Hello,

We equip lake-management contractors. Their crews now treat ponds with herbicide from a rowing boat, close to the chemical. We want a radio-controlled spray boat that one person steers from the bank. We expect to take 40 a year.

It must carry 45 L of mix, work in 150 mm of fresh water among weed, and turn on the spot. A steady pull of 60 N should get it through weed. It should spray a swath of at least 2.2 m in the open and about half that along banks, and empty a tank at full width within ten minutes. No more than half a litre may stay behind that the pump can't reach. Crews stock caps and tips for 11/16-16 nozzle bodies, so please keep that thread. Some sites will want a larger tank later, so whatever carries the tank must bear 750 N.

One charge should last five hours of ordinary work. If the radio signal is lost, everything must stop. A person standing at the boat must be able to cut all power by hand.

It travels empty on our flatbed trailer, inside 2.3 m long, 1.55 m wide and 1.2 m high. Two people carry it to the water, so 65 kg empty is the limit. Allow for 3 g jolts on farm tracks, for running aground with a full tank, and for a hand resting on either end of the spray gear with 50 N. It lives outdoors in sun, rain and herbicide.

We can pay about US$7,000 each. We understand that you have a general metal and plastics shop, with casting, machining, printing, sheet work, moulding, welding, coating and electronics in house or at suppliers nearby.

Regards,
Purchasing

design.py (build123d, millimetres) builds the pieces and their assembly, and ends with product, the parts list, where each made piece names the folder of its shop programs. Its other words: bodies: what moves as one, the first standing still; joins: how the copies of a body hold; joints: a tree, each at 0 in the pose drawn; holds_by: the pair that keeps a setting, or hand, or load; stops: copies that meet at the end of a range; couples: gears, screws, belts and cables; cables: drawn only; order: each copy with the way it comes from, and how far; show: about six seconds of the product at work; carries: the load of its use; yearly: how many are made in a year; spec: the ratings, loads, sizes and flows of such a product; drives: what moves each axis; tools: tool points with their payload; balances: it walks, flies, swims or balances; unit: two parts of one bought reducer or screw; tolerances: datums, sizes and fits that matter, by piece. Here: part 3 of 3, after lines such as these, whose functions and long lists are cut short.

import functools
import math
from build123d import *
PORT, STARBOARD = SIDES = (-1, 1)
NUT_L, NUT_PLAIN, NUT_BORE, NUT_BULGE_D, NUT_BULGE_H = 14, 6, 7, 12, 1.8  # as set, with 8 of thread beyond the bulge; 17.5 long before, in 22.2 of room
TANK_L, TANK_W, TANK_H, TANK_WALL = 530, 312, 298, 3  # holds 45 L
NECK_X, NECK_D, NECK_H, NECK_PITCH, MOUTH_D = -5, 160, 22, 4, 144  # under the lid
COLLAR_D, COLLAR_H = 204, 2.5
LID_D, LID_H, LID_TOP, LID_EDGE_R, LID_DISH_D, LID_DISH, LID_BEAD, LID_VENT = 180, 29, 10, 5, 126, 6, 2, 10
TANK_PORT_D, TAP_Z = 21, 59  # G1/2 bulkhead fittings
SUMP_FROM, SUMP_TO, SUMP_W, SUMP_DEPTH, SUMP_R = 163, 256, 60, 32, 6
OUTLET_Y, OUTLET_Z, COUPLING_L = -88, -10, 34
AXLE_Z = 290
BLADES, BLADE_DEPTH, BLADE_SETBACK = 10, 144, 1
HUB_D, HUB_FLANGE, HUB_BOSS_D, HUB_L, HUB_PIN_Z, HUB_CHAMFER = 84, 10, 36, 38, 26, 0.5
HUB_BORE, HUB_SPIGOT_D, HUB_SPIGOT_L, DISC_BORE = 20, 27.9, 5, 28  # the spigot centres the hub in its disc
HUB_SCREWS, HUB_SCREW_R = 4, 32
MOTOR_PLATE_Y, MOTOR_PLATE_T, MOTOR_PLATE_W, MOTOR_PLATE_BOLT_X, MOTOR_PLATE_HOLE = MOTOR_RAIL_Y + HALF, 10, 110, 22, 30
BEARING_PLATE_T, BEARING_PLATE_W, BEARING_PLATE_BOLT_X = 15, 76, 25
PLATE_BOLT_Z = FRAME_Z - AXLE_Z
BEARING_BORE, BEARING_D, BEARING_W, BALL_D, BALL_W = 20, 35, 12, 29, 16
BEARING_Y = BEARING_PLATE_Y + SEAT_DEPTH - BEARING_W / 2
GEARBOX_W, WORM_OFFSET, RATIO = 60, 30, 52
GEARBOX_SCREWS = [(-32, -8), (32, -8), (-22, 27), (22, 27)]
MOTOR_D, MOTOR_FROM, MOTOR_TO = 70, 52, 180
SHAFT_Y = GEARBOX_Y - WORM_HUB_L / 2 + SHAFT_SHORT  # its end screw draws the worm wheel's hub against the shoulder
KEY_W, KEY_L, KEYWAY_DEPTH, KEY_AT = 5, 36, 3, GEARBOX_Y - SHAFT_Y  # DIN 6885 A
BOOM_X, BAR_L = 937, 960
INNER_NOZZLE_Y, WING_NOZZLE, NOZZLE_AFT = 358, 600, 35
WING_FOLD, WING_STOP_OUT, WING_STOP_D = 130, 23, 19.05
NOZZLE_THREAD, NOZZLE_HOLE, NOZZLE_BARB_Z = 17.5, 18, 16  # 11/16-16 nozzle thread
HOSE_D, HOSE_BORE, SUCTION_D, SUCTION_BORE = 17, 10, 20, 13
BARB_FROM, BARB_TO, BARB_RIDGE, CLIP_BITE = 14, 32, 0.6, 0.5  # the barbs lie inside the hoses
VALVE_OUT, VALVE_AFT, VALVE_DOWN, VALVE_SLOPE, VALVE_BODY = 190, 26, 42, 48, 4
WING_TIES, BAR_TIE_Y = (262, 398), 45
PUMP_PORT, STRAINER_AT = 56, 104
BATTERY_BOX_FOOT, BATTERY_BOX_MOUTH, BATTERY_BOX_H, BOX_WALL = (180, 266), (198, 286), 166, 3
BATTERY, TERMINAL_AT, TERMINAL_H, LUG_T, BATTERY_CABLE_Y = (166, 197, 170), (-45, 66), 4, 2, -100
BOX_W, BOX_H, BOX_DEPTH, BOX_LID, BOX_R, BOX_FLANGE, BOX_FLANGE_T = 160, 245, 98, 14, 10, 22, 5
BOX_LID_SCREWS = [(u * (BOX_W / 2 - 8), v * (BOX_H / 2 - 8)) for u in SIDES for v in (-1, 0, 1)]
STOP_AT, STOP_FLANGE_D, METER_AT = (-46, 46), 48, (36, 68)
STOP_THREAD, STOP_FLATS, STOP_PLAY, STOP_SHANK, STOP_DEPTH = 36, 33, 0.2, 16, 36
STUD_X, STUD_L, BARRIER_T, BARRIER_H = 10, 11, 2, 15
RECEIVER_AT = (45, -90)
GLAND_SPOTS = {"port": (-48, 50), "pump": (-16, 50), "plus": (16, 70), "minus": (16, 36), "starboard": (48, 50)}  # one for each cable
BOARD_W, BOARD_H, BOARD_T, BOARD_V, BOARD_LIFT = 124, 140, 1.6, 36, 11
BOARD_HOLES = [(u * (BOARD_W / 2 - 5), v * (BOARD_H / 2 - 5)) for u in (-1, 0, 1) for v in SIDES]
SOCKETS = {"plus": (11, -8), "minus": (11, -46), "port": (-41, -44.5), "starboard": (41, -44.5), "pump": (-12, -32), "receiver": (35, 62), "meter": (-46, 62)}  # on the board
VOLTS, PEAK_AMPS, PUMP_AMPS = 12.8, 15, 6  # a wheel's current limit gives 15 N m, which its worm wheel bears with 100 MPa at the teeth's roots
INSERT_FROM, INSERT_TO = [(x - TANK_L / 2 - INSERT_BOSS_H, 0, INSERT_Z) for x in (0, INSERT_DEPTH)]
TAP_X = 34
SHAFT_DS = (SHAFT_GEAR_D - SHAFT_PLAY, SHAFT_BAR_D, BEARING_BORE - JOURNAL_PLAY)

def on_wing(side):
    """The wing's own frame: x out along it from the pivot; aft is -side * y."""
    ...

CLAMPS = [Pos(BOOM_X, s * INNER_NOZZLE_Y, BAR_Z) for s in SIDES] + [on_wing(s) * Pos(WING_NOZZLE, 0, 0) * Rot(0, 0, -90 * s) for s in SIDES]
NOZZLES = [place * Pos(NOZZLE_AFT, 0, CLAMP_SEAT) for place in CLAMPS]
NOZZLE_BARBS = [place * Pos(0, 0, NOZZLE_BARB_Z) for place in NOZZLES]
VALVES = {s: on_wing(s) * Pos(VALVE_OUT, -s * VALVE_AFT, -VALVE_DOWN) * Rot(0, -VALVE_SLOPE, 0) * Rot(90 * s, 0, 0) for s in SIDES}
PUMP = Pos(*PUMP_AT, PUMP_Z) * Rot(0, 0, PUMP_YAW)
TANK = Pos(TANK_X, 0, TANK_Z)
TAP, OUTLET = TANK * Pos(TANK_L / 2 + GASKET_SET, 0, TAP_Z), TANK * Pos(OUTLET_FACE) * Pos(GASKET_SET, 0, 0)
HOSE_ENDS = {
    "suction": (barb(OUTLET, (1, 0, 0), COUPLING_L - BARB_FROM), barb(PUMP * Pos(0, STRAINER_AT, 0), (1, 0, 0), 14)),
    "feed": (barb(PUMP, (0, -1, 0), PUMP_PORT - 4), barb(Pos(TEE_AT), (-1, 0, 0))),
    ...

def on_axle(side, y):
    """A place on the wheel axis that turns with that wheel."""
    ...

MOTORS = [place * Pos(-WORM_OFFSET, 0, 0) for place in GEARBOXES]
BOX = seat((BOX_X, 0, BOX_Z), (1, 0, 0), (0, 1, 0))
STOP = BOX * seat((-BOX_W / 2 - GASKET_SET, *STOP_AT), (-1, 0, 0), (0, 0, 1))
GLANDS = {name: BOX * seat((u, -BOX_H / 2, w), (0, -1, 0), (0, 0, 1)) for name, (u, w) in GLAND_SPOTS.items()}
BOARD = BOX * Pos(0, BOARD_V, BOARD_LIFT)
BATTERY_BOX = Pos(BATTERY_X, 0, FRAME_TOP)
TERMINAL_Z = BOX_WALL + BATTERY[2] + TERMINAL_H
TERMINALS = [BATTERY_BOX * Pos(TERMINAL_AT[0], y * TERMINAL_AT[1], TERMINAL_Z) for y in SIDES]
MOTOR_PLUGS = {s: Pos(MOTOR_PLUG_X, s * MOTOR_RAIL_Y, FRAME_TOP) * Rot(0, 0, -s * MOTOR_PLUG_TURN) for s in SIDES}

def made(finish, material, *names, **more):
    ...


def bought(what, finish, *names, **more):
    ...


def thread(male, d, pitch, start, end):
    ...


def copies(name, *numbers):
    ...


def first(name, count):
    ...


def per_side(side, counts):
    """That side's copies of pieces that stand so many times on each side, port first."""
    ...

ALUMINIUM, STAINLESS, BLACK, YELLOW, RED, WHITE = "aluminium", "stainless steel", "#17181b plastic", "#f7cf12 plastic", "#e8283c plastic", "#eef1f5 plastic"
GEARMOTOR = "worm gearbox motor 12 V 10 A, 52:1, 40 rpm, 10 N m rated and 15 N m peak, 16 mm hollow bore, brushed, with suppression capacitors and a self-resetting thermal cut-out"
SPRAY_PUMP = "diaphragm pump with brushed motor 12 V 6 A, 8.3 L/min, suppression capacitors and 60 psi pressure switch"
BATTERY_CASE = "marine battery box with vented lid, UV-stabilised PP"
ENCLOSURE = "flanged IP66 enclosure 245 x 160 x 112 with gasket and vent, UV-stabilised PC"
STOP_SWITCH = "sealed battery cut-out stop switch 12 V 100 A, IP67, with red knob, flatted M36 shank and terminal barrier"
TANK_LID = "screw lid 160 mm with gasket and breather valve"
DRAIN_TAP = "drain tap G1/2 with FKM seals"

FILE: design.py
WING_VALVE = "inline plug valve for 10 mm hose with FKM seals"
STRAINER = "suction strainer 50 mesh, 3/8 NPT to 13 mm barb"
STRAP = "webbing strap 25 mm with cam buckle"
WING_STRAP = "webbing strap 25 mm x 1 m with cam buckle"
BLACK_HOSE = dict(material="rubber EPDM", tube=HOSE_D)
NOZZLE_SHANK = [thread(True, NOZZLE_THREAD, 1.6, (0, 0, 0), (0, 0, -28))]
BULKHEAD = [thread(True, TANK_PORT_D, 1.8, (0, 0, 0), (-15, 0, 0))]

pieces = {
    **made("#12a5f0 plastic", "HDPE", "Port float", "Starboard float"),
    **made(ALUMINIUM, "aluminium 6061-T6", "Rail", "Outer rail", "Motor rail", "Float bearer", "Deck tube", "Cross tube", "Battery tube", "Hanger", "Cradle tube",
           "Cradle rail", "Tank post", "Mast", "Riser", "Stern tie", "Boom foot", "Boom post", "Boom arm", "Centre bar", "Boom wing"),
    **made(ALUMINIUM, "aluminium 6061-T6", "Motor plate", threads=[thread(False, 6, 1, (x * MOTOR_PLATE_BOLT_X, PLATE_BOLT_Z, 0), (x * MOTOR_PLATE_BOLT_X, PLATE_BOLT_Z, MOTOR_PLATE_T)) for x in SIDES]),
    **made(ALUMINIUM, "aluminium 6061-T6", "Bearing plate", "Corner key"),
    **made("black anodised aluminium", "aluminium 6061-T6", "Hub"),
    **made(ALUMINIUM, "aluminium 5052-H32", "Pump plate", "Bearing retainer"),
    **made("black paint", "aluminium 5052-H32", "Hinge cheek"),
    **made(STAINLESS, "stainless steel 304", "Nozzle clamp"),
    **made(STAINLESS, "stainless steel 303", "Wheel shaft"),
    **made(BLACK, "HDPE", "Wheel disc", "Blade", "Wheel cover"),
    **made("green plastic", "FR4", "Controller board"),

    **bought(GEARMOTOR, "black paint", "Gearbox case", material="aluminium A380", grams=620,
             threads=[thread(False, 5, 0.8, (x, y * GEARBOX_W / 2, z), (x, y * (GEARBOX_W / 2 - 13), z)) for y in SIDES for x, z in GEARBOX_SCREWS]),
    **bought(GEARMOTOR, "black paint", "Gearbox cover", material="aluminium A380", grams=15),
    **bought(GEARMOTOR, "black rubber", "Gearbox seal", material="rubber NBR", grams=5),
    **bought(GEARMOTOR, "steel", "Gearbox bearing", material="bearing steel 100Cr6", grams=21),
    **bought(GEARMOTOR, "steel", "Armature bearing", material="bearing steel 100Cr6", grams=12),
    **bought(GEARMOTOR, "bronze", "Worm wheel", material="phosphor bronze", grams=260),
    **bought(GEARMOTOR, "copper", "Armature", material="steel C45", grams=900),
    **bought(GEARMOTOR, ALUMINIUM, "Motor flange", "Motor cap", material="aluminium A380", grams=80),
    **bought(GEARMOTOR, "black paint", "Motor can", material="steel DC01", grams=630),
    **bought(GEARMOTOR, "dark grey", "Motor magnet", material="ferrite", grams=150),
    **bought(GEARMOTOR, "dark grey", "Motor brush", material="carbon", grams=8),
    **bought("sealed two-pole plug and socket 12 V 45 A", WHITE, "Motor plug", material="PA6", grams=25),  # both halves as one piece
    **bought("polymer spherical plain bearing 20 x 35 x 16, self-aligning, for wet running", BLACK, "Outboard bearing race", "Outboard bearing ball", material="acetal (POM)"),
    **bought("parallel key DIN 6885 A 5 x 5 x 36", STAINLESS, "Key", material="stainless steel 316"),

    **bought(SPRAY_PUMP, RED, "Pump head", material="PP", grams=240, threads=[thread(False, 17, 1.4, (0, y * PUMP_PORT, 0), (0, y * (PUMP_PORT - 14), 0)) for y in SIDES]),
    **bought(SPRAY_PUMP, "black rubber", "Pump diaphragm", material="TPE", grams=20),
    **bought(SPRAY_PUMP, BLACK, "Pressure switch", material="PA6", grams=60),
    **bought(SPRAY_PUMP, "black paint", "Pump shield", material="aluminium A380", grams=130),
    **bought(SPRAY_PUMP, "white paint", "Pump motor", material="steel DC01", grams=1100),
    **bought(SPRAY_PUMP, "copper", "Pump rotor", material="steel C45", grams=800),
    **bought(SPRAY_PUMP, BLACK, "Pump base", material="PA6-GF30", grams=90),
    **bought("hose barb 3/8 NPT to 10 mm", BLACK, "Outlet barb", material="PP", threads=[thread(True, 17, 1.4, (0, -PUMP_PORT, 0), (0, 12 - PUMP_PORT, 0))]),
    **bought(STRAINER, BLACK, "Strainer", material="PP", threads=[thread(True, 17, 1.4, (0, PUMP_PORT, 0), (0, PUMP_PORT - 12, 0))]),
    **bought(STRAINER, "#b9cde2 plastic", "Strainer bowl", material="PA6"),
    **bought("horizontal sprayer tank 45 L, blow-moulded, UV-stabilised, with a sump, two G1/2 ports and an M8 insert", "#d5e9f5 plastic", "Tank", material="HDPE",
             threads=[thread(True, NECK_D, NECK_PITCH, (NECK_X, 0, TANK_H + NECK_H), (NECK_X, 0, TANK_H + COLLAR_H)), thread(False, 8, 1.25, INSERT_FROM, INSERT_TO)]),
    **bought(TANK_LID, RED, "Tank lid", material="HDPE", threads=[thread(False, NECK_D, NECK_PITCH, (0, 0, LID_TOP - LID_H), (0, 0, 0))]),
    **bought(TANK_LID, "black rubber", "Lid gasket", material="rubber EPDM"),
    **bought("star knob 40 mm with stainless M8 x 35 stud", BLACK, "Tank knob", material="PA6-GF30", grams=35, threads=[thread(True, 8, 1.25, (0, 0, 0), (0, 0, -35))]),
    **bought(DRAIN_TAP, WHITE, "Drain tap", material="PP", threads=BULKHEAD),
    **bought(DRAIN_TAP, RED, "Tap lever", material="PP"),
    **bought("quick coupling G1/2 to 13 mm barb with shut-off", BLACK, "Tank coupling", material="PP", threads=BULKHEAD),  # both halves as one piece, its valve open
    **bought("flat gasket G1/2, 21 x 32 x 2", "black rubber", "Fitting gasket", material="rubber EPDM"),
    **bought("back nut G1/2", WHITE, "Back nut", material="PP", threads=[thread(False, TANK_PORT_D, 1.8, (0, 0, 0), (0, 0, 8))]),
    **bought("nozzle body 11/16-16 with two 10 mm barbs", BLACK, "Nozzle tee", material="PP", threads=NOZZLE_SHANK),
    **bought("nozzle body 11/16-16 with one 10 mm barb", BLACK, "Nozzle elbow", material="PP", threads=NOZZLE_SHANK),
    **bought("nozzle body nut 11/16-16", BLACK, "Nozzle nut", material="PP", threads=[thread(False, NOZZLE_THREAD, 1.6, (0, 0, 0), (0, 0, 7))]),
    **bought("winged nozzle cap 11/16-16", YELLOW, "Nozzle cap", material="PP", threads=[thread(False, NOZZLE_THREAD, 1.6, (0, 0, -16), (0, 0, -29))]),
    **bought("flat fan spray tip, 1.6 L/min at 1.4 bar", YELLOW, "Nozzle tip", material="acetal (POM)"),
    **bought("tip screen 50 mesh with check valve and gasket", "#2f62c8 plastic", "Nozzle screen", material="PP"),
    **bought("hose tee 10 mm", BLACK, "Hose tee", material="PP"),
    **bought(WING_VALVE, BLACK, "Wing valve", "Valve lever", material="PP"),
    **bought("EPDM spray hose 10 x 17", "#2a2d33 rubber", "Feed hose", "Link hose", "Centre hose", "Port wing hose", "Starboard wing hose", "Loop end", **BLACK_HOSE),
    **bought("suction hose 13 x 20", "#e6eef5 rubber", "Suction hose", material="TPE", tube=SUCTION_D),
    **bought("ear hose clip 17 mm", STAINLESS, "Hose clip", material="stainless steel 304"),
    **bought("ear hose clip 20 mm", STAINLESS, "Suction clip", material="stainless steel 304"),
    **bought("cable tie 4.8 mm, UV-stabilised", BLACK, "Cable tie", material="PA6", flexible=True),

    # The two boxes come plain, and the holes for screws, glands, switch and meter are cut at assembly
    **bought(BATTERY_CASE, "#2b3038 plastic", "Battery box", "Battery lid", material="PP"),
    **bought("LiFePO4 battery 12.8 V 50 Ah with 100 A protection board, thermistor and wireless gauge", "#30353c plastic", "Battery", material="ABS", grams=5300,
             threads=[thread(False, 8, 1.25, *[(TERMINAL_AT[0], y * TERMINAL_AT[1], BATTERY[2] + TERMINAL_H - depth) for depth in (0, 14)]) for y in SIDES]),
    **bought("copper ring lug M8 for 16 mm2", "copper", "Ring lug", material="copper"),
    **bought("terminal fuse 50 A in its holder", RED, "Main fuse", material="PA6", grams=60),
    **bought(STRAP, "#1f56d8 fabric", "Battery strap", material="fabric"),
    **bought(STRAP, BLACK, "Strap buckle", material="acetal (POM)"),
    **bought(WING_STRAP, "#1f56d8 fabric", "Wing strap", material="fabric", flexible=True),
    **bought(WING_STRAP, BLACK, "Wing buckle", material="acetal (POM)"),
    **bought(ENCLOSURE, WHITE, "Control box", material="PC", threads=[
        *[thread(False, 4, 0.7, (u, v, BOX_DEPTH), (u, v, BOX_DEPTH - 12)) for u, v in BOX_LID_SCREWS],
        *[thread(False, 3, 0.5, (u, v + BOARD_V, BOARD_LIFT), (u, v + BOARD_V, BOARD_LIFT - 7)) for u, v in BOARD_HOLES]]),
    **bought(ENCLOSURE, WHITE, "Control lid", material="PC"),
    **bought(STOP_SWITCH, BLACK, "Stop switch", material="PA6-GF30", grams=80, threads=[thread(True, STOP_THREAD, 1.5, (0, 0, 0), (0, 0, -STOP_SHANK))]),
    **bought(STOP_SWITCH, RED, "Stop knob", material="PA6"),
    **bought("flat gasket 36 x 48 x 2", "black rubber", "Switch gasket", material="rubber EPDM"),
    **bought("panel nut M36 x 1.5", BLACK, "Switch nut", material="PA6-GF30", threads=[thread(False, STOP_THREAD, 1.5, (0, 0, 0), (0, 0, 7))]),
    **bought("sealed panel voltmeter 12 V", BLACK, "Battery meter", material="ABS", grams=18),
    **bought("radio receiver 2.4 GHz 5 V, six channels with failsafe", BLACK, "Radio receiver", material="ABS", grams=15),
    **bought("GLAND M16", BLACK, "Cable gland"),
    **bought("gland lock nut M16 x 1.5", BLACK, "Gland nut", material="PA6", threads=[thread(False, 16, 1.5, (0, 0, 0), (0, 0, 4.5))]),

    **bought("eyelet 30 mm", STAINLESS, "Eyelet", material="stainless steel 316"),
    **bought("expanding drain plug 20 mm with membrane vent", "black rubber", "Float plug", material="rubber EPDM"),
    **bought("open countersunk rivet nut M6 x 17.5, grip 1.5 to 4.5", STAINLESS, "Frame rivet nut", "Riser rivet nut", material="stainless steel 304", set=True,
             threads=[thread(False, 6, 1, (0, 0, -NUT_PLAIN), (0, 0, -NUT_L))]),
    **bought("ISO7380 M4x20", STAINLESS, "Pump screw"),
    **bought("ISO7380 M5x20 with thread lock patch", STAINLESS, "Gearbox screw"),
    **bought("ISO7380 M5x35", STAINLESS, "Clamp bolt"),
    **bought("ISO7380 M6x16 with thread lock patch", STAINLESS, "Shaft screw", "End screw", "Retainer screw", "Pump plate screw"),
    **bought("ISO7380 M6x20 with thread lock patch", STAINLESS, "Hub screw", "Battery box screw"),
    **bought("ISO7380 M6x20", STAINLESS, "Cover screw"),
    **bought("ISO7380 M6x35", STAINLESS, "Corner bolt"),
    **bought("ISO7380 M6x35 with thread lock patch", STAINLESS, "Motor plate screw"),
    **bought("ISO7380 M6x40 with thread lock patch", STAINLESS, "Bearing plate screw", "Tie screw", "Foot screw"),
    **bought("ISO7380 M6x40 with nylon patch", STAINLESS, "Mast bolt"),
    **bought("ISO7380 M6x45", STAINLESS, "Drive bolt"),
    **bought("ISO7380 M6x50", STAINLESS, "Hinge bolt"),
    **bought("ISO7380 M6x65 with thread lock patch", STAINLESS, "Long foot screw"),
    **bought("ISO7380 M6x60", STAINLESS, "Bar bolt"),
    **bought("ISO7380 M6x70", STAINLESS, "Float screw"),
    **bought("ISO4017 M8x12 with lock washer", STAINLESS, "Terminal bolt"),  # the washer is captive and not drawn
    **bought("TAPPING 3.5x22", STAINLESS, "Plug screw"),
    **bought("ISO7045 M4x20", STAINLESS, "Lid screw"),
    **bought("ISO7045 M3x8", STAINLESS, "Board screw"),
    **bought("ISO10511 M4", STAINLESS, "Pump nut"),
    **bought("ISO7040 M5", STAINLESS, "Clamp nut"),
    **bought("ISO7040 M6", STAINLESS, "Drive nut", "Bar nut", "Hinge nut", "Mast nut", "Float nut", "Cover nut", "Corner nut"),
    **bought("eye nut DIN 582 M6", STAINLESS, "Mast eye", material="stainless steel 316", threads=[thread(False, 6, 1, (0, 0, 0), (0, 0, 10))]),
    **bought("large washer ISO 7093 6.4 x 18 x 1.6", STAINLESS, "Mast washer", "Battery box washer", material="stainless steel 304"),
    **bought("NYLON M6", BLACK, "Cover washer"),
    **bought("large washer ISO 7093 6.4 x 18 x 1.6, stainless, black", "black", "Hub washer", "Hinge bolt washer", material="stainless steel 304"),
    **bought("round spacer 6.4 x 10 x 6", STAINLESS, "Inner hub sleeve", material="stainless steel 304"),
    **bought("round spacer 6.4 x 10 x 9", STAINLESS, "Outer hub sleeve", material="stainless steel 304"),
    **bought("round spacer 1/4 x 1/2 x 1-1/2 inch", STAINLESS, "Hinge sleeve", material="stainless steel 304"),
    **bought("flat washer 1/2 x 7/8 x 1/16 inch", STAINLESS, "Cheek washer", material="stainless steel 304"),
    **bought("nylon washer 1/2 x 7/8 x 1/16 inch", BLACK, "Hinge washer", material="PA6"),
    **bought("nylon spacer 1/2 x 3/4 x 1-1/8 inch", BLACK, "Wing stop", material="PA6"),
    **bought("thick washer DIN 7349 6.4 x 17 x 3", STAINLESS, "Bearing plate washer", "Float washer", material="stainless steel 304"),
    **bought("extra large washer ISO 7094 6.6 x 22 x 2", STAINLESS, "Shaft washer", "End washer", "Rim washer", material="stainless steel 304"),
}

GEARMOTOR_FIXED = {"Gearbox case": 1, "Gearbox cover": 2, "Gearbox seal": 2, "Gearbox bearing": 2, "Armature bearing": 3, "Motor flange": 1, "Motor can": 1,
                   "Motor magnet": 2, "Motor brush": 2, "Motor cap": 1}
WHEEL_PARTS = {"Wheel shaft": 1, "Key": 1, "Shaft washer": 1, "Shaft screw": 1, "Worm wheel": 1, "Wheel disc": 2, "Blade": BLADES, "Hub": 2,
               "Inner hub sleeve": HUB_SCREWS, "Outer hub sleeve": HUB_SCREWS, "Hub washer": 2 * HUB_SCREWS, "Hub screw": 2 * HUB_SCREWS,
               "Wheel cover": 1, "Cover washer": 2 * HUB_SCREWS, "Cover screw": HUB_SCREWS, "Cover nut": HUB_SCREWS, "Drive bolt": 1, "Drive nut": 1, "End washer": 1, "End screw": 1}
PUMP_PARTS = [f"{name}-1" for name in ("Pump head", "Pump diaphragm", "Pressure switch", "Pump shield", "Pump motor", "Pump rotor", "Pump base")]
NAMED_SIDES = (("port", PORT, 1), ("starboard", STARBOARD, 2))

UP, DOWN, AFT, FORWARD = [0, 0, 1], [0, 0, -1], [1, 0, 0], [-1, 0, 0]


def point(place, *spot):
    return list((place * Pos(*spot)).position) if spot else list(place.position)


def way(place, *direction):
    return list((place * Pos(*direction)).position - place.position)


def put(names, direction=None, travel=40, **more):
    step = {"put": [names] if isinstance(names, str) else names, **more}
    return {**step, "from": direction, "travel": travel} if direction else step


def wing_copies(name, side, n):
    outer = [f"{piece}-{n + 2}" for piece in ("Nozzle clamp", "Clamp bolt", "Clamp nut", "Nozzle nut", "Nozzle screen", "Nozzle tip", "Nozzle cap")]
    return [f"Boom wing-{n}", f"Nozzle elbow-{n}", f"Wing valve-{n}", f"{name.title()} wing hose-1", *outer,
            f"Loop end-{2 * n}", *copies("Hose clip", 5 + 2 * n, 6 + 2 * n, 10 + 2 * n), *copies("Cable tie", 2 * n, 2 * n + 1)]


# TIG fillet welds
frame_welds = [
    *[(tube, f"{rail}-{n}") for _, s, n in NAMED_SIDES for tube in per_side(s, {"Float bearer": 2, "Deck tube": 2}) for rail in ("Rail", "Outer rail")],
    *[(f"Motor rail-{n}", f"{tube}-{2 * n}") for n in (1, 2) for tube in ("Float bearer", "Deck tube")],
    *[(tube, rail) for tube in first("Cross tube", 2) + first("Battery tube", 2) for rail in first("Rail", 2)],
    *[(f"Hanger-{2 * k + n}", other) for k in (0, 1) for n in (1, 2) for other in (f"Rail-{n}", f"Cradle rail-{n}")],
    *[(tube, rail) for tube in first("Cradle tube", 3) for rail in first("Cradle rail", 2)],
    ("Tank post-1", "Cradle tube-3"), ("Mast-1", "Cross tube-2"),
    *[(f"{a}-{n}", f"{b}-{n}") for n in (1, 2) for a, b in (("Riser", "Rail"), ("Boom post", "Boom foot"))],
]
# Hot-air plastic welds along each blade
wheel_welds = [(blade, disc) for s in SIDES for blade in per_side(s, {"Blade": BLADES}) for disc in per_side(s, {"Wheel disc": 2})]
HOSE_JOINTS = [("Suction hose-1", "Tank coupling-1", "Suction clip-1"), ("Suction hose-1", "Strainer-1", "Suction clip-2"),
               *[(f"{name} hose-1", fitting, f"Hose clip-{2 * k + end + 1}") for k, (name, *fittings) in enumerate((
                   ("Feed", "Outlet barb-1", "Hose tee-1"), ("Link", "Hose tee-1", "Nozzle tee-1"), ("Centre", "Hose tee-1", "Nozzle tee-2"),
                   ("Port wing", "Wing valve-1", "Nozzle elbow-1"), ("Starboard wing", "Wing valve-2", "Nozzle elbow-2"))) for end, fitting in enumerate(fittings)],
               *[(f"Loop end-{k + 1}", fitting, f"Hose clip-{k + 11}") for k, fitting in enumerate(("Nozzle tee-1", "Wing valve-1", "Nozzle tee-2", "Wing valve-2"))]]
TIED = [("Centre bar-1", "Centre hose-1")] + [(f"Boom wing-{n}", f"{name.title()} wing hose-1") for name, _, n in NAMED_SIDES for _ in WING_TIES]

joins = [
    *[[a, b, "weld"] for a, b in frame_welds + wheel_welds],
    # The float plugs are swelled in their holes by their own thumb screws; eyelets are drawn without the flare that setting gives them
    *[[part, f"{name.title()} float-1", how] for name, s, _ in NAMED_SIDES for piece, count, how in (("Eyelet", 2, "crimp"), ("Float plug", 1, "press"))
      for part in per_side(s, {piece: count})],
    *[[f"Frame rivet nut-{k + 1}", tube, "crimp"] for k, tube in enumerate(copies("Rail", 1, 1, 1, 2) + copies("Battery tube", 1, 1, 2, 2))],
    *[[f"Riser rivet nut-{k + 1}", tube, "crimp"] for k, tube in enumerate(copies("Riser", 1, 1, 2, 2))],
    *[[f"Outboard bearing race-{n}", f"Bearing plate-{n}", "press"] for n in (1, 2)],
    *[join for tube, fitting, clip in HOSE_JOINTS for join in ([tube, fitting, "press"], [clip, tube, "crimp"])],
    *[[f"Cable tie-{k + 1}", held, "tie"] for k, pair in enumerate(TIED) for held in pair],
    ["Battery-1", "Battery box-1", "rests"], ["Battery lid-1", "Battery box-1", "rests"],
    # The strap is drawn tight by its cam buckle
    ["Battery strap-1", "Battery lid-1", "tie"], ["Battery strap-1", "Battery tube-1", "tie"], ["Battery strap-1", "Battery tube-2", "tie"],
    ["Wing strap-1", "Stern tie-2", "tie"],  # wound there while the wings are in use
    ["Battery meter-1", "Control box-1", "glue"],  # bedded in marine sealant
    ["Radio receiver-1", "Control box-1", "glue"],  # double-sided foam tape
]


def side_frame_steps(side, n):
    out = [0, side, 0]
    return [put(per_side(side, {"Float bearer": 2, "Deck tube": 2}), UP), put(f"Motor rail-{n}", UP), put(f"Outer rail-{n}", out), put(f"Riser-{n}", UP)]


def drive_steps(name, side, n):
    """The drive is built on the bench and bolted between its rails, the bearing plate last. The wheel is welded on a mandrel through both its hubs, and slid on."""
    out, inward = [0, side, 0], [0, -side, 0]
    wheel = on_axle(side, 0)
    own = lambda piece, count=1: per_side(side, {piece: count})
    cover_washers = own("Cover washer", 2 * HUB_SCREWS)
    cover = [put(own("Wheel cover"), out, 20), put(cover_washers[::2], out, 20), put(own("Cover screw", HUB_SCREWS), out, 25),
             put(cover_washers[1::2], inward, 20), put(own("Cover nut", HUB_SCREWS), inward, 20)]
    return [
        {"group": f"{name} bearing plate", "steps": [
            put(own("Bearing plate")), put(own("Outboard bearing race") + own("Outboard bearing ball"), inward, 20),
            put(own("Bearing retainer"), inward, 20), put(own("Retainer screw", 2), inward, 20)]},
        {"group": f"{name} drive", "steps": [
            put(own("Wheel shaft")), put(own("Key"), way(wheel, 0, 1, 0), 20), put(per_side(side, {**GEARMOTOR_FIXED, "Worm wheel": 1, "Armature": 1}), inward, 80),
            put(own("Shaft washer"), inward, 20), put(own("Shaft screw"), inward, 20), put(own("Motor plate"), inward, 20), put(own("Gearbox screw", 4), inward, 30),
            put(f"@{name} bearing plate", out, 250)]},
        put(f"@{name} drive", UP, 100), put(own("Motor plate screw", 2), inward, 40), put(own("Bearing plate washer", 2), out, 20), put(own("Bearing plate screw", 2), out, 50),
        *[{"group": f"{name} disc {k}", "steps": [
            put(f"Wheel disc-{2 * n - 1 + k}"), put(f"Hub-{2 * n - 1 + k}", (out, inward)[k]), *cover * k, put(own(("Inner hub sleeve", "Outer hub sleeve")[k], HUB_SCREWS), (inward, out)[k], 20),
            *[put(own(piece, 8)[4 * k:4 * k + 4], (inward, out)[k], 25) for piece in ("Hub washer", "Hub screw")]]} for k in (0, 1)],
        {"group": f"{name} wheel", "steps": [put(f"@{name} disc 0"), put(own("Blade", BLADES), out, 20), put(f"@{name} disc 1", out, 20)]},
        put(f"@{name} wheel", out, 170), put(own("Drive bolt"), way(wheel, 1, 0, 0), 290), put(own("Drive nut"), way(wheel, -1, 0, 0), 250),
        put(own("End washer"), out, 20), put(own("End screw"), out, 25),
    ]


def nozzle_steps(k, body):
    up, down = way(CLAMPS[k - 1], 0, 0, 1), way(CLAMPS[k - 1], 0, 0, -1)
    return [put(f"Nozzle clamp-{k}", up), put(f"Clamp bolt-{k}", up, 45), put(f"Clamp nut-{k}", down, 20), put(body, up),
            *[put(f"Nozzle {piece}-{k}", down) for piece in ("nut", "screen", "tip", "cap")]]


def hose_steps(*names):
    # A hose is led through with its clips on it and pushed over its barbs, and the clips' ears are pinched
    return [step for name in names for step in (put(name, in_place="threaded"), put([clip for tube, _, clip in HOSE_JOINTS if tube == name], in_place="threaded"))]


# Screws that clamp plastic take 2 N m (floats, boxes) or 1 (wheel covers), the hubs' screws 7 on their sleeves; the wings' pivot nuts are drawn up until a wing stays where it is put
order = [
    {"group": "frame", "steps": [
        put(first("Rail", 2)), put(first("Cross tube", 2) + first("Battery tube", 2), UP), *side_frame_steps(PORT, 1), *side_frame_steps(STARBOARD, 2),
        put(first("Hanger", 4), UP, 80), put(first("Cradle rail", 2), DOWN), put(first("Cradle tube", 3), DOWN), put("Tank post-1", UP), put("Mast-1", UP),
        put(first("Frame rivet nut", 8) + first("Riser rivet nut", 4), UP, 30)]},
    put(["Port float-1", "Starboard float-1"]), put(first("Eyelet", 4) + first("Float plug", 2), UP, 30),
    put("@frame", UP, 150), put(first("Float washer", 8), UP, 20), put(first("Float screw", 8), UP, 80), put(first("Rim washer", 8), DOWN, 20), put(first("Float nut", 8), DOWN, 20),
    *[step for side in NAMED_SIDES for step in drive_steps(*side)],
    put("Stern tie-1", UP), put(first("Tie screw", 2), UP, 50),
    *[{"group": f"{name} boom bracket", "steps": [
        put(f"Boom foot-{n}"), put(f"Boom post-{n}", UP), put(f"Corner key-{n}", UP, 60), put(f"Boom arm-{n}", AFT, 90),
        put(copies("Corner bolt", n, n + 2), [0, -1, 0]), put(copies("Corner nut", n, n + 2), [0, 1, 0], 20)]} for name, _, n in NAMED_SIDES],
    put("@port boom bracket", UP), put("@starboard boom bracket", UP), put(first("Foot screw", 2), UP, 50), put("Stern tie-2", UP, 60), put(first("Long foot screw", 2), UP, 75),
    put("Centre bar-1", UP), put(first("Bar bolt", 2), UP, 70), put(first("Bar nut", 2), DOWN, 25), put(first("Boom wing", 2), UP),
    put(copies("Hinge washer", 2, 4) + copies("Cheek washer", 2, 4, 6, 8), AFT, 20), put(copies("Hinge cheek", 2, 4), AFT, 20), put(first("Hinge sleeve", 8), AFT, 45),
    put(first("Hinge bolt washer", 8), AFT, 20), put(first("Hinge bolt", 8), AFT, 55), put(first("Wing stop", 2), FORWARD, 50),
    put(copies("Hinge washer", 1, 3) + copies("Cheek washer", 1, 3, 5, 7), FORWARD, 25), put(copies("Hinge cheek", 1, 3), FORWARD, 25),
    put(first("Hinge bolt washer", 16)[8:], FORWARD, 20), put(first("Hinge nut", 8), FORWARD, 20),
    *[step for k, body in enumerate(first("Nozzle tee", 2) + first("Nozzle elbow", 2)) for step in nozzle_steps(k + 1, body)],
    put("Pump plate-1", UP), put(first("Pump plate screw", 2), UP), put(PUMP_PARTS, UP), put(first("Pump screw", 4), UP, 100), put(first("Pump nut", 4), DOWN, 20),
    put("Outlet barb-1", way(PUMP, 0, -1, 0), 25), put(["Strainer-1", "Strainer bowl-1"], way(PUMP, 0, 1, 0), 25),
    put("Battery box-1", UP), put(first("Battery box washer", 4), UP, 20), put(first("Battery box screw", 4), UP, 25), put("Battery-1", UP, 180), put(["Main fuse-1", "Ring lug-1"], UP),
    put(first("Terminal bolt", 2), UP), put("Battery lid-1", UP, 80),
    put("Battery strap-1", in_place="tied"), put("Strap buckle-1", UP),
    {"group": "controls", "steps": [
        put("Control box-1"), put(first("Cable gland", len(GLANDS)), DOWN, 20), put(first("Gland nut", len(GLANDS)), UP, 15), put("Controller board-1", AFT, 100), put(first("Board screw", len(BOARD_HOLES)), AFT, 20),
        put("Radio receiver-1", AFT, 100), put("Switch gasket-1", [0, -1, 0], 20), put(["Stop switch-1", "Stop knob-1"], [0, -1, 0], 60),
        put("Switch nut-1", [0, 1, 0], 55), put("Battery meter-1", UP, 25),
        put("Control lid-1", AFT, 20), put(first("Lid screw", 6), AFT, 25)]},
    put("@controls", UP, 300), put("Mast washer-1", DOWN, 40), put("Mast washer-2", UP, 40), put(first("Mast bolt", 2), AFT, 45), put(["Mast nut-1", "Mast eye-1"], FORWARD, 25),
    {"group": "tank", "steps": [
        put("Tank-1"), put(first("Fitting gasket", 2), AFT, 15), put(["Drain tap-1", "Tap lever-1"], AFT, 25), put("Tank coupling-1", AFT, 25),
        put("Back nut-1", path=[[NECK_X - TANK_L / 2, 0, 0], [0, 0, TANK_H]]),
        put("Back nut-2", path=[[-25, 0, 0], [0, 0, 90], [NECK_X - SUMP_TO + 25, -OUTLET_Y, 0], [0, 0, TANK_H]]), put(["Tank lid-1", "Lid gasket-1"], UP)]},
    put("@tank", UP, 160), put("Tank knob-1", FORWARD, 40),
    *hose_steps("Suction hose-1", "Centre hose-1"), put("Hose tee-1", [0, -1, 0], 30), *hose_steps("Link hose-1", "Feed hose-1", "Port wing hose-1", "Starboard wing hose-1"),
    *[put([f"Wing valve-{n}", f"Valve lever-{n}"], way(VALVES[s], -1, 0, 0), 30) for _, s, n in NAMED_SIDES],
    *[put(f"Loop end-{k + 1}", list((tip - root).normalized()), 25) for k, (root, tip) in enumerate(HOSE_ENDS["loops"])], put(copies("Hose clip", 11, 12, 13, 14), in_place="threaded"),
    put(first("Cable tie", 5), in_place="tied"), put(first("Motor plug", 2), UP), put(first("Plug screw", 2), UP),
    put("Wing strap-1", in_place="tied"), put("Wing buckle-1", UP),
]


def cable(d, finish, *spots, body="hull"):
    return {"d": d, "finish": finish, "through": [[body, list(spot)] for spot in spots]}


def through_gland(name):
    """From inside the control box, down through its gland."""
    return [point(GLANDS[name], 0, 0, z) for z in (-28, -8, 25, 42)]


def from_board(name):
    return [point(BOARD, *SOCKETS[name], z) for z in (BOARD_T, 22)]


def motor_cables(name, side):
    plug, cap = MOTOR_PLUGS[side], MOTORS[side > 0] * Pos(0, 0, MOTOR_TO + 10)
    mirrored = lambda *spots: [(x, side * y, z) for x, y, z in spots]
    return [
        cable(9, "black rubber", *from_board(name), point(BOX, GLAND_SPOTS[name][0], -40, 50 + 28 * (side < 0)), *through_gland(name),
              *mirrored((196, 52, 340), (180, 75, 292), (178, 150, 280), (190, 215, 280), (180, 258, 279)), point(plug, 42, 0, 7), point(plug, 24, 0, 7)),
        cable(4, "red rubber", point(cap, 0, -side * 26, 0), point(cap, 6, -side * 32, 16), *mirrored((18, 300, 496), (44, 310, 460), (54, 336, 390), (72, 334, 326)),
              point(plug, -40, side * 4, 14), point(plug, -24, side * 4, 7)),
        cable(4, "black rubber", point(cap, 0, side * 26, 0), point(cap, 10, side * 32, 14), *mirrored((4, 374, 470), (30, 352, 402), (58, 326, 350), (76, 322, 316)),
              point(plug, -38, -side * 4, 16), point(plug, -24, -side * 4, 7)),
    ]


def hinge_loop(name, side):
    """The slack length of 10 x 17 spray hose from the inner nozzle to the wing's valve."""
    x, inner = BOOM_X + NOZZLE_AFT + 4, NOZZLE_BARBS[side > 0]
    return {"d": HOSE_D, "finish": "#2a2d33 rubber", "through": [
        ["hull", point(inner, 0, side * BARB_TO, 0), [0, side, 0]], [f"{name} wing", [x, side * 505, 380], [0, side, 0]],
        [f"{name} wing", point(VALVES[side], -BARB_TO - VALVE_BODY, 0, 0), way(VALVES[side], 1, 0, 0)]]}


# One rail: 12.8 V from the battery, through the 50 A fuse and the stop switch (16 mm2) to the board's M5 terminals J1 and J8.
# It carries 26 A with all three motors at their rating, and 36 A with both wheels jammed and the pump on, so only a short circuit opens that fuse.
# Port and starboard motors: bridges Q1 to Q4 and Q5 to Q8 behind their own 15 A fuses F3 and F4; J2 and J3, 2 x 4 mm2 to the white plugs.
# By its shunts the controller holds each to 15 A (0.28 W in a MOSFET, 0.17 W in a shunt), after 3 s to the motor's rated 10 A, and to less if the bridge's thermistor is hot.
# Should the limit fail, a stalled motor's 42 A opens its fuse within a second.
# Pump, 6 A: Q9 behind its 7.5 A fuse F1, J4, 2 x 1.5 mm2 by way of its pressure switch. Meter: J6, on the switched rail.
# 5 V, 0.1 A from the board's regulator behind F2: the controller and, on J5, the receiver; a blown branch leaves them and the other drives alive. The stop switch cuts all of these.
cables = [
    *[lead for name, s, _ in NAMED_SIDES for lead in (*motor_cables(name, s), hinge_loop(name, s))],
    cable(7, "black rubber", *from_board("pump"), *[point(BOX, GLAND_SPOTS["pump"][0], v, 78) for v in (-20, -65)], *through_gland("pump"), (215, -30, 350), (232, -55, 325), point(PUMP, 188, 0, 0)),
    *[cable(3, "red rubber", *[point(PUMP, u + k, v, w) for u, v, w in ((80, -35, -12), (70, -48 + k, -15), (30, -49 + k, -16), (0, -44 + k, -22), (-30, -36 + k, -16), (-38, -21, -7))])
      for k in (0, -4)],  # to the pressure switch and back
    cable(8, "red rubber", point(TERMINALS[0], -11, 34, 8), point(TERMINALS[0], -24, 18, 8), point(BATTERY_BOX, -76, -92, TERMINAL_Z + 4),
          point(BATTERY_BOX, -96, BATTERY_CABLE_Y - 5, 158), point(BATTERY_BOX, -118, BATTERY_CABLE_Y - 5, 156), (290, -50, 375), (250, 6, 372),
          *through_gland("plus")[::-1], point(STOP, -STUD_X, -10, -77), point(STOP, -STUD_X, 0, -STOP_DEPTH - STUD_L)),
    cable(8, "red rubber", point(STOP, STUD_X, 0, -STOP_DEPTH - STUD_L), point(STOP, STUD_X, 12, -72), point(BOX, 6, 4, 58), *from_board("plus")[::-1]),
    cable(8, "black rubber", point(TERMINALS[1], 0, -22, 4.5), point(TERMINALS[1], -8, -42, 5), point(BATTERY_BOX, -74, -10, TERMINAL_Z + 2),
          point(BATTERY_BOX, -80, -72, TERMINAL_Z + 2), point(BATTERY_BOX, -96, BATTERY_CABLE_Y + 5, 158), point(BATTERY_BOX, -118, BATTERY_CABLE_Y + 5, 156), (288, -40, 367), (214, 12, 364),
          *through_gland("minus")[::-1], point(BOX, 14, -36, 44), *from_board("minus")[::-1]),
    cable(3, "black rubber", *from_board("receiver"), point(BOX, 50, 70, 45), point(BOX, 58, 30, 48), point(BOX, 62, -40, 42), point(BOX, 56, -74, 32), point(BOX, RECEIVER_AT[0] + 7, RECEIVER_AT[1] + 12, BOX_WALL + 15)),
    cable(3, "red rubber", *from_board("meter"), point(BOX, 10, 86, 60), point(BOX, METER_AT[0], BOX_H / 2 - 18, METER_AT[1])),
]

WHEEL_DRIVE = {"rated": 10, "peak": 15, "speed": 240}
product = {
    "name": "Radio-controlled paddle-wheel spray boat (aquatic herbicide sprayer)",
    "yearly": 40,
    "pieces": pieces,
    "bodies": {
        "hull": ["Rail-1"],
        **{f"{name} wheel": per_side(s, WHEEL_PARTS) for name, s, _ in NAMED_SIDES},
        **{f"{name} armature": [f"Armature-{n}"] for name, _, n in NAMED_SIDES},
        **{f"{name} wing": wing_copies(name, s, n) for name, s, n in NAMED_SIDES},
        **{f"{name} valve lever": [f"Valve lever-{n}"] for name, _, n in NAMED_SIDES},
        "pump rotor": ["Pump rotor-1"], "tap lever": ["Tap lever-1"], "stop knob": ["Stop knob-1"],
    },
    "joins": joins,
    "joints": [
        *[joint for name, s, n in NAMED_SIDES for joint in (
            {"name": f"{name} wheel", "type": "hinge", "on": "hull", "moves": f"{name} wheel", "at": [0, s * BEARING_Y, AXLE_Z], "axis": [0, -1, 0]},
            {"name": f"{name} armature", "type": "hinge", "on": "hull", "moves": f"{name} armature", "at": point(MOTORS[n - 1]), "axis": UP},
            {"name": f"{name} wing", "type": "hinge", "on": "hull", "moves": f"{name} wing", "at": point(on_wing(s)), "axis": [s, 0, 0], "range": [0, WING_FOLD],
             "holds_by": [f"Hinge washer-{2 * n - 1}", f"Boom wing-{n}"]},
            {"name": f"{name} valve", "type": "hinge", "on": f"{name} wing", "moves": f"{name} valve lever", "at": point(VALVES[s]), "axis": way(VALVES[s], 0, 0, 1), "range": [0, 90],
             "holds_by": [f"Wing valve-{n}", f"Valve lever-{n}"]})],
        {"name": "pump", "type": "hinge", "on": "hull", "moves": "pump rotor", "at": point(PUMP, 120, 0, 0), "axis": way(PUMP, 1, 0, 0)},
        {"name": "drain tap", "type": "hinge", "on": "hull", "moves": "tap lever", "at": point(TAP, TAP_X, 0, 0), "axis": UP, "range": [0, 90], "holds_by": ["Drain tap-1", "Tap lever-1"]},
        {"name": "stop switch", "type": "hinge", "on": "hull", "moves": "stop knob", "at": point(STOP), "axis": [0, -1, 0], "range": [0, 90], "holds_by": ["Stop switch-1", "Stop knob-1"]},
    ],
    "stops": [{"joint": f"{name} wing", "at": at, "between": [f"Boom wing-{n}", rest]} for name, _, n in NAMED_SIDES for at, rest in ((0, "Centre bar-1"), (WING_FOLD, f"Wing stop-{n}"))],
    "couples": [{"follows": f"{name} armature", "drive": f"{name} wheel", "ratio": RATIO, "between": [f"Armature-{n}", f"Worm wheel-{n}"], "unit": True} for name, _, n in NAMED_SIDES],
    "drives": [*[{"joint": f"{name} wheel", "by": [f"Motor can-{n}", f"Armature-{n}"], **WHEEL_DRIVE} for name, _, n in NAMED_SIDES],
               {"joint": "pump", "by": ["Pump motor-1", "Pump rotor-1"], "rated": 0.2, "peak": 0.6, "speed": 14400}],
    "tools": [{"on": "Tank-1", "at": point(TANK, 0, 0, TANK_H / 2), "payload_kg": 45}],
    "balances": True,  # it floats; on land it stands on its skids
    "cables": cables,
    "order": order,
    "show": [
        {"move": {"port wheel": 300, "starboard wheel": 300, "pump": 1800}, "seconds": 1.5, "steady": True},
        {"move": {"port wheel": 120, "starboard wheel": 480, "pump": 3240}, "seconds": 1, "steady": True},
        {"move": {"port valve": 90, "starboard valve": 90}, "seconds": 0.4},
        {"move": {"port wing": WING_FOLD, "starboard wing": WING_FOLD}, "seconds": 1.2},
        {"move": {"port wheel": 360, "starboard wheel": 720, "pump": 4680}, "seconds": 1, "steady": True},
        {"move": {"port wing": 0, "starboard wing": 0, "port valve": 0, "starboard valve": 0}, "seconds": 1.2},
    ],
    "tolerances": {
        "Bearing plate": {"features": [{"at": [BEARING_D / 2, 0, BEARING_PLATE_T - BEARING_W / 2], "size": "H7"}]},
        "Hub": {"features": [{"at": [0, HUB_BORE / 2, HUB_FLANGE], "size": "H9"}]},
        "Wheel shaft": {"features": [{"at": [SHAFT_DS[k] / 2, 0, z], "size": "h8"} for k, z in ((0, KEY_AT), (2, BEARING_Y - SHAFT_Y))]},
    },
    "carries": [{"on": first("Cradle tube", 2), "newtons": 750}],
    "spec": {
        "grams": 56700,
        "volts": VOLTS, "watts": 115, "run_hours": 5, "use": "outdoor, wet",
        "loads": [{"in": "Tank-1", "bar": 0.03}],  # the tank is vented: only the head of its liquid
        "flows": [
            {"of": "water", "bar": 0.03, "in": point(TAP, -12, 0, 0), "out": point(TAP, 82, 0, -18), "open": {"drain tap": 90}, "shut": {"drain tap": 0}, "bore": 8},
            {"of": "water", "bar": 4.1, "in": point(VALVES[PORT], -32, 0, 0), "out": point(NOZZLES[2], 0, 0, -38), "open": {"port valve": 0}, "shut": {"port valve": 90}, "bore": 5},
        ],
    },
}
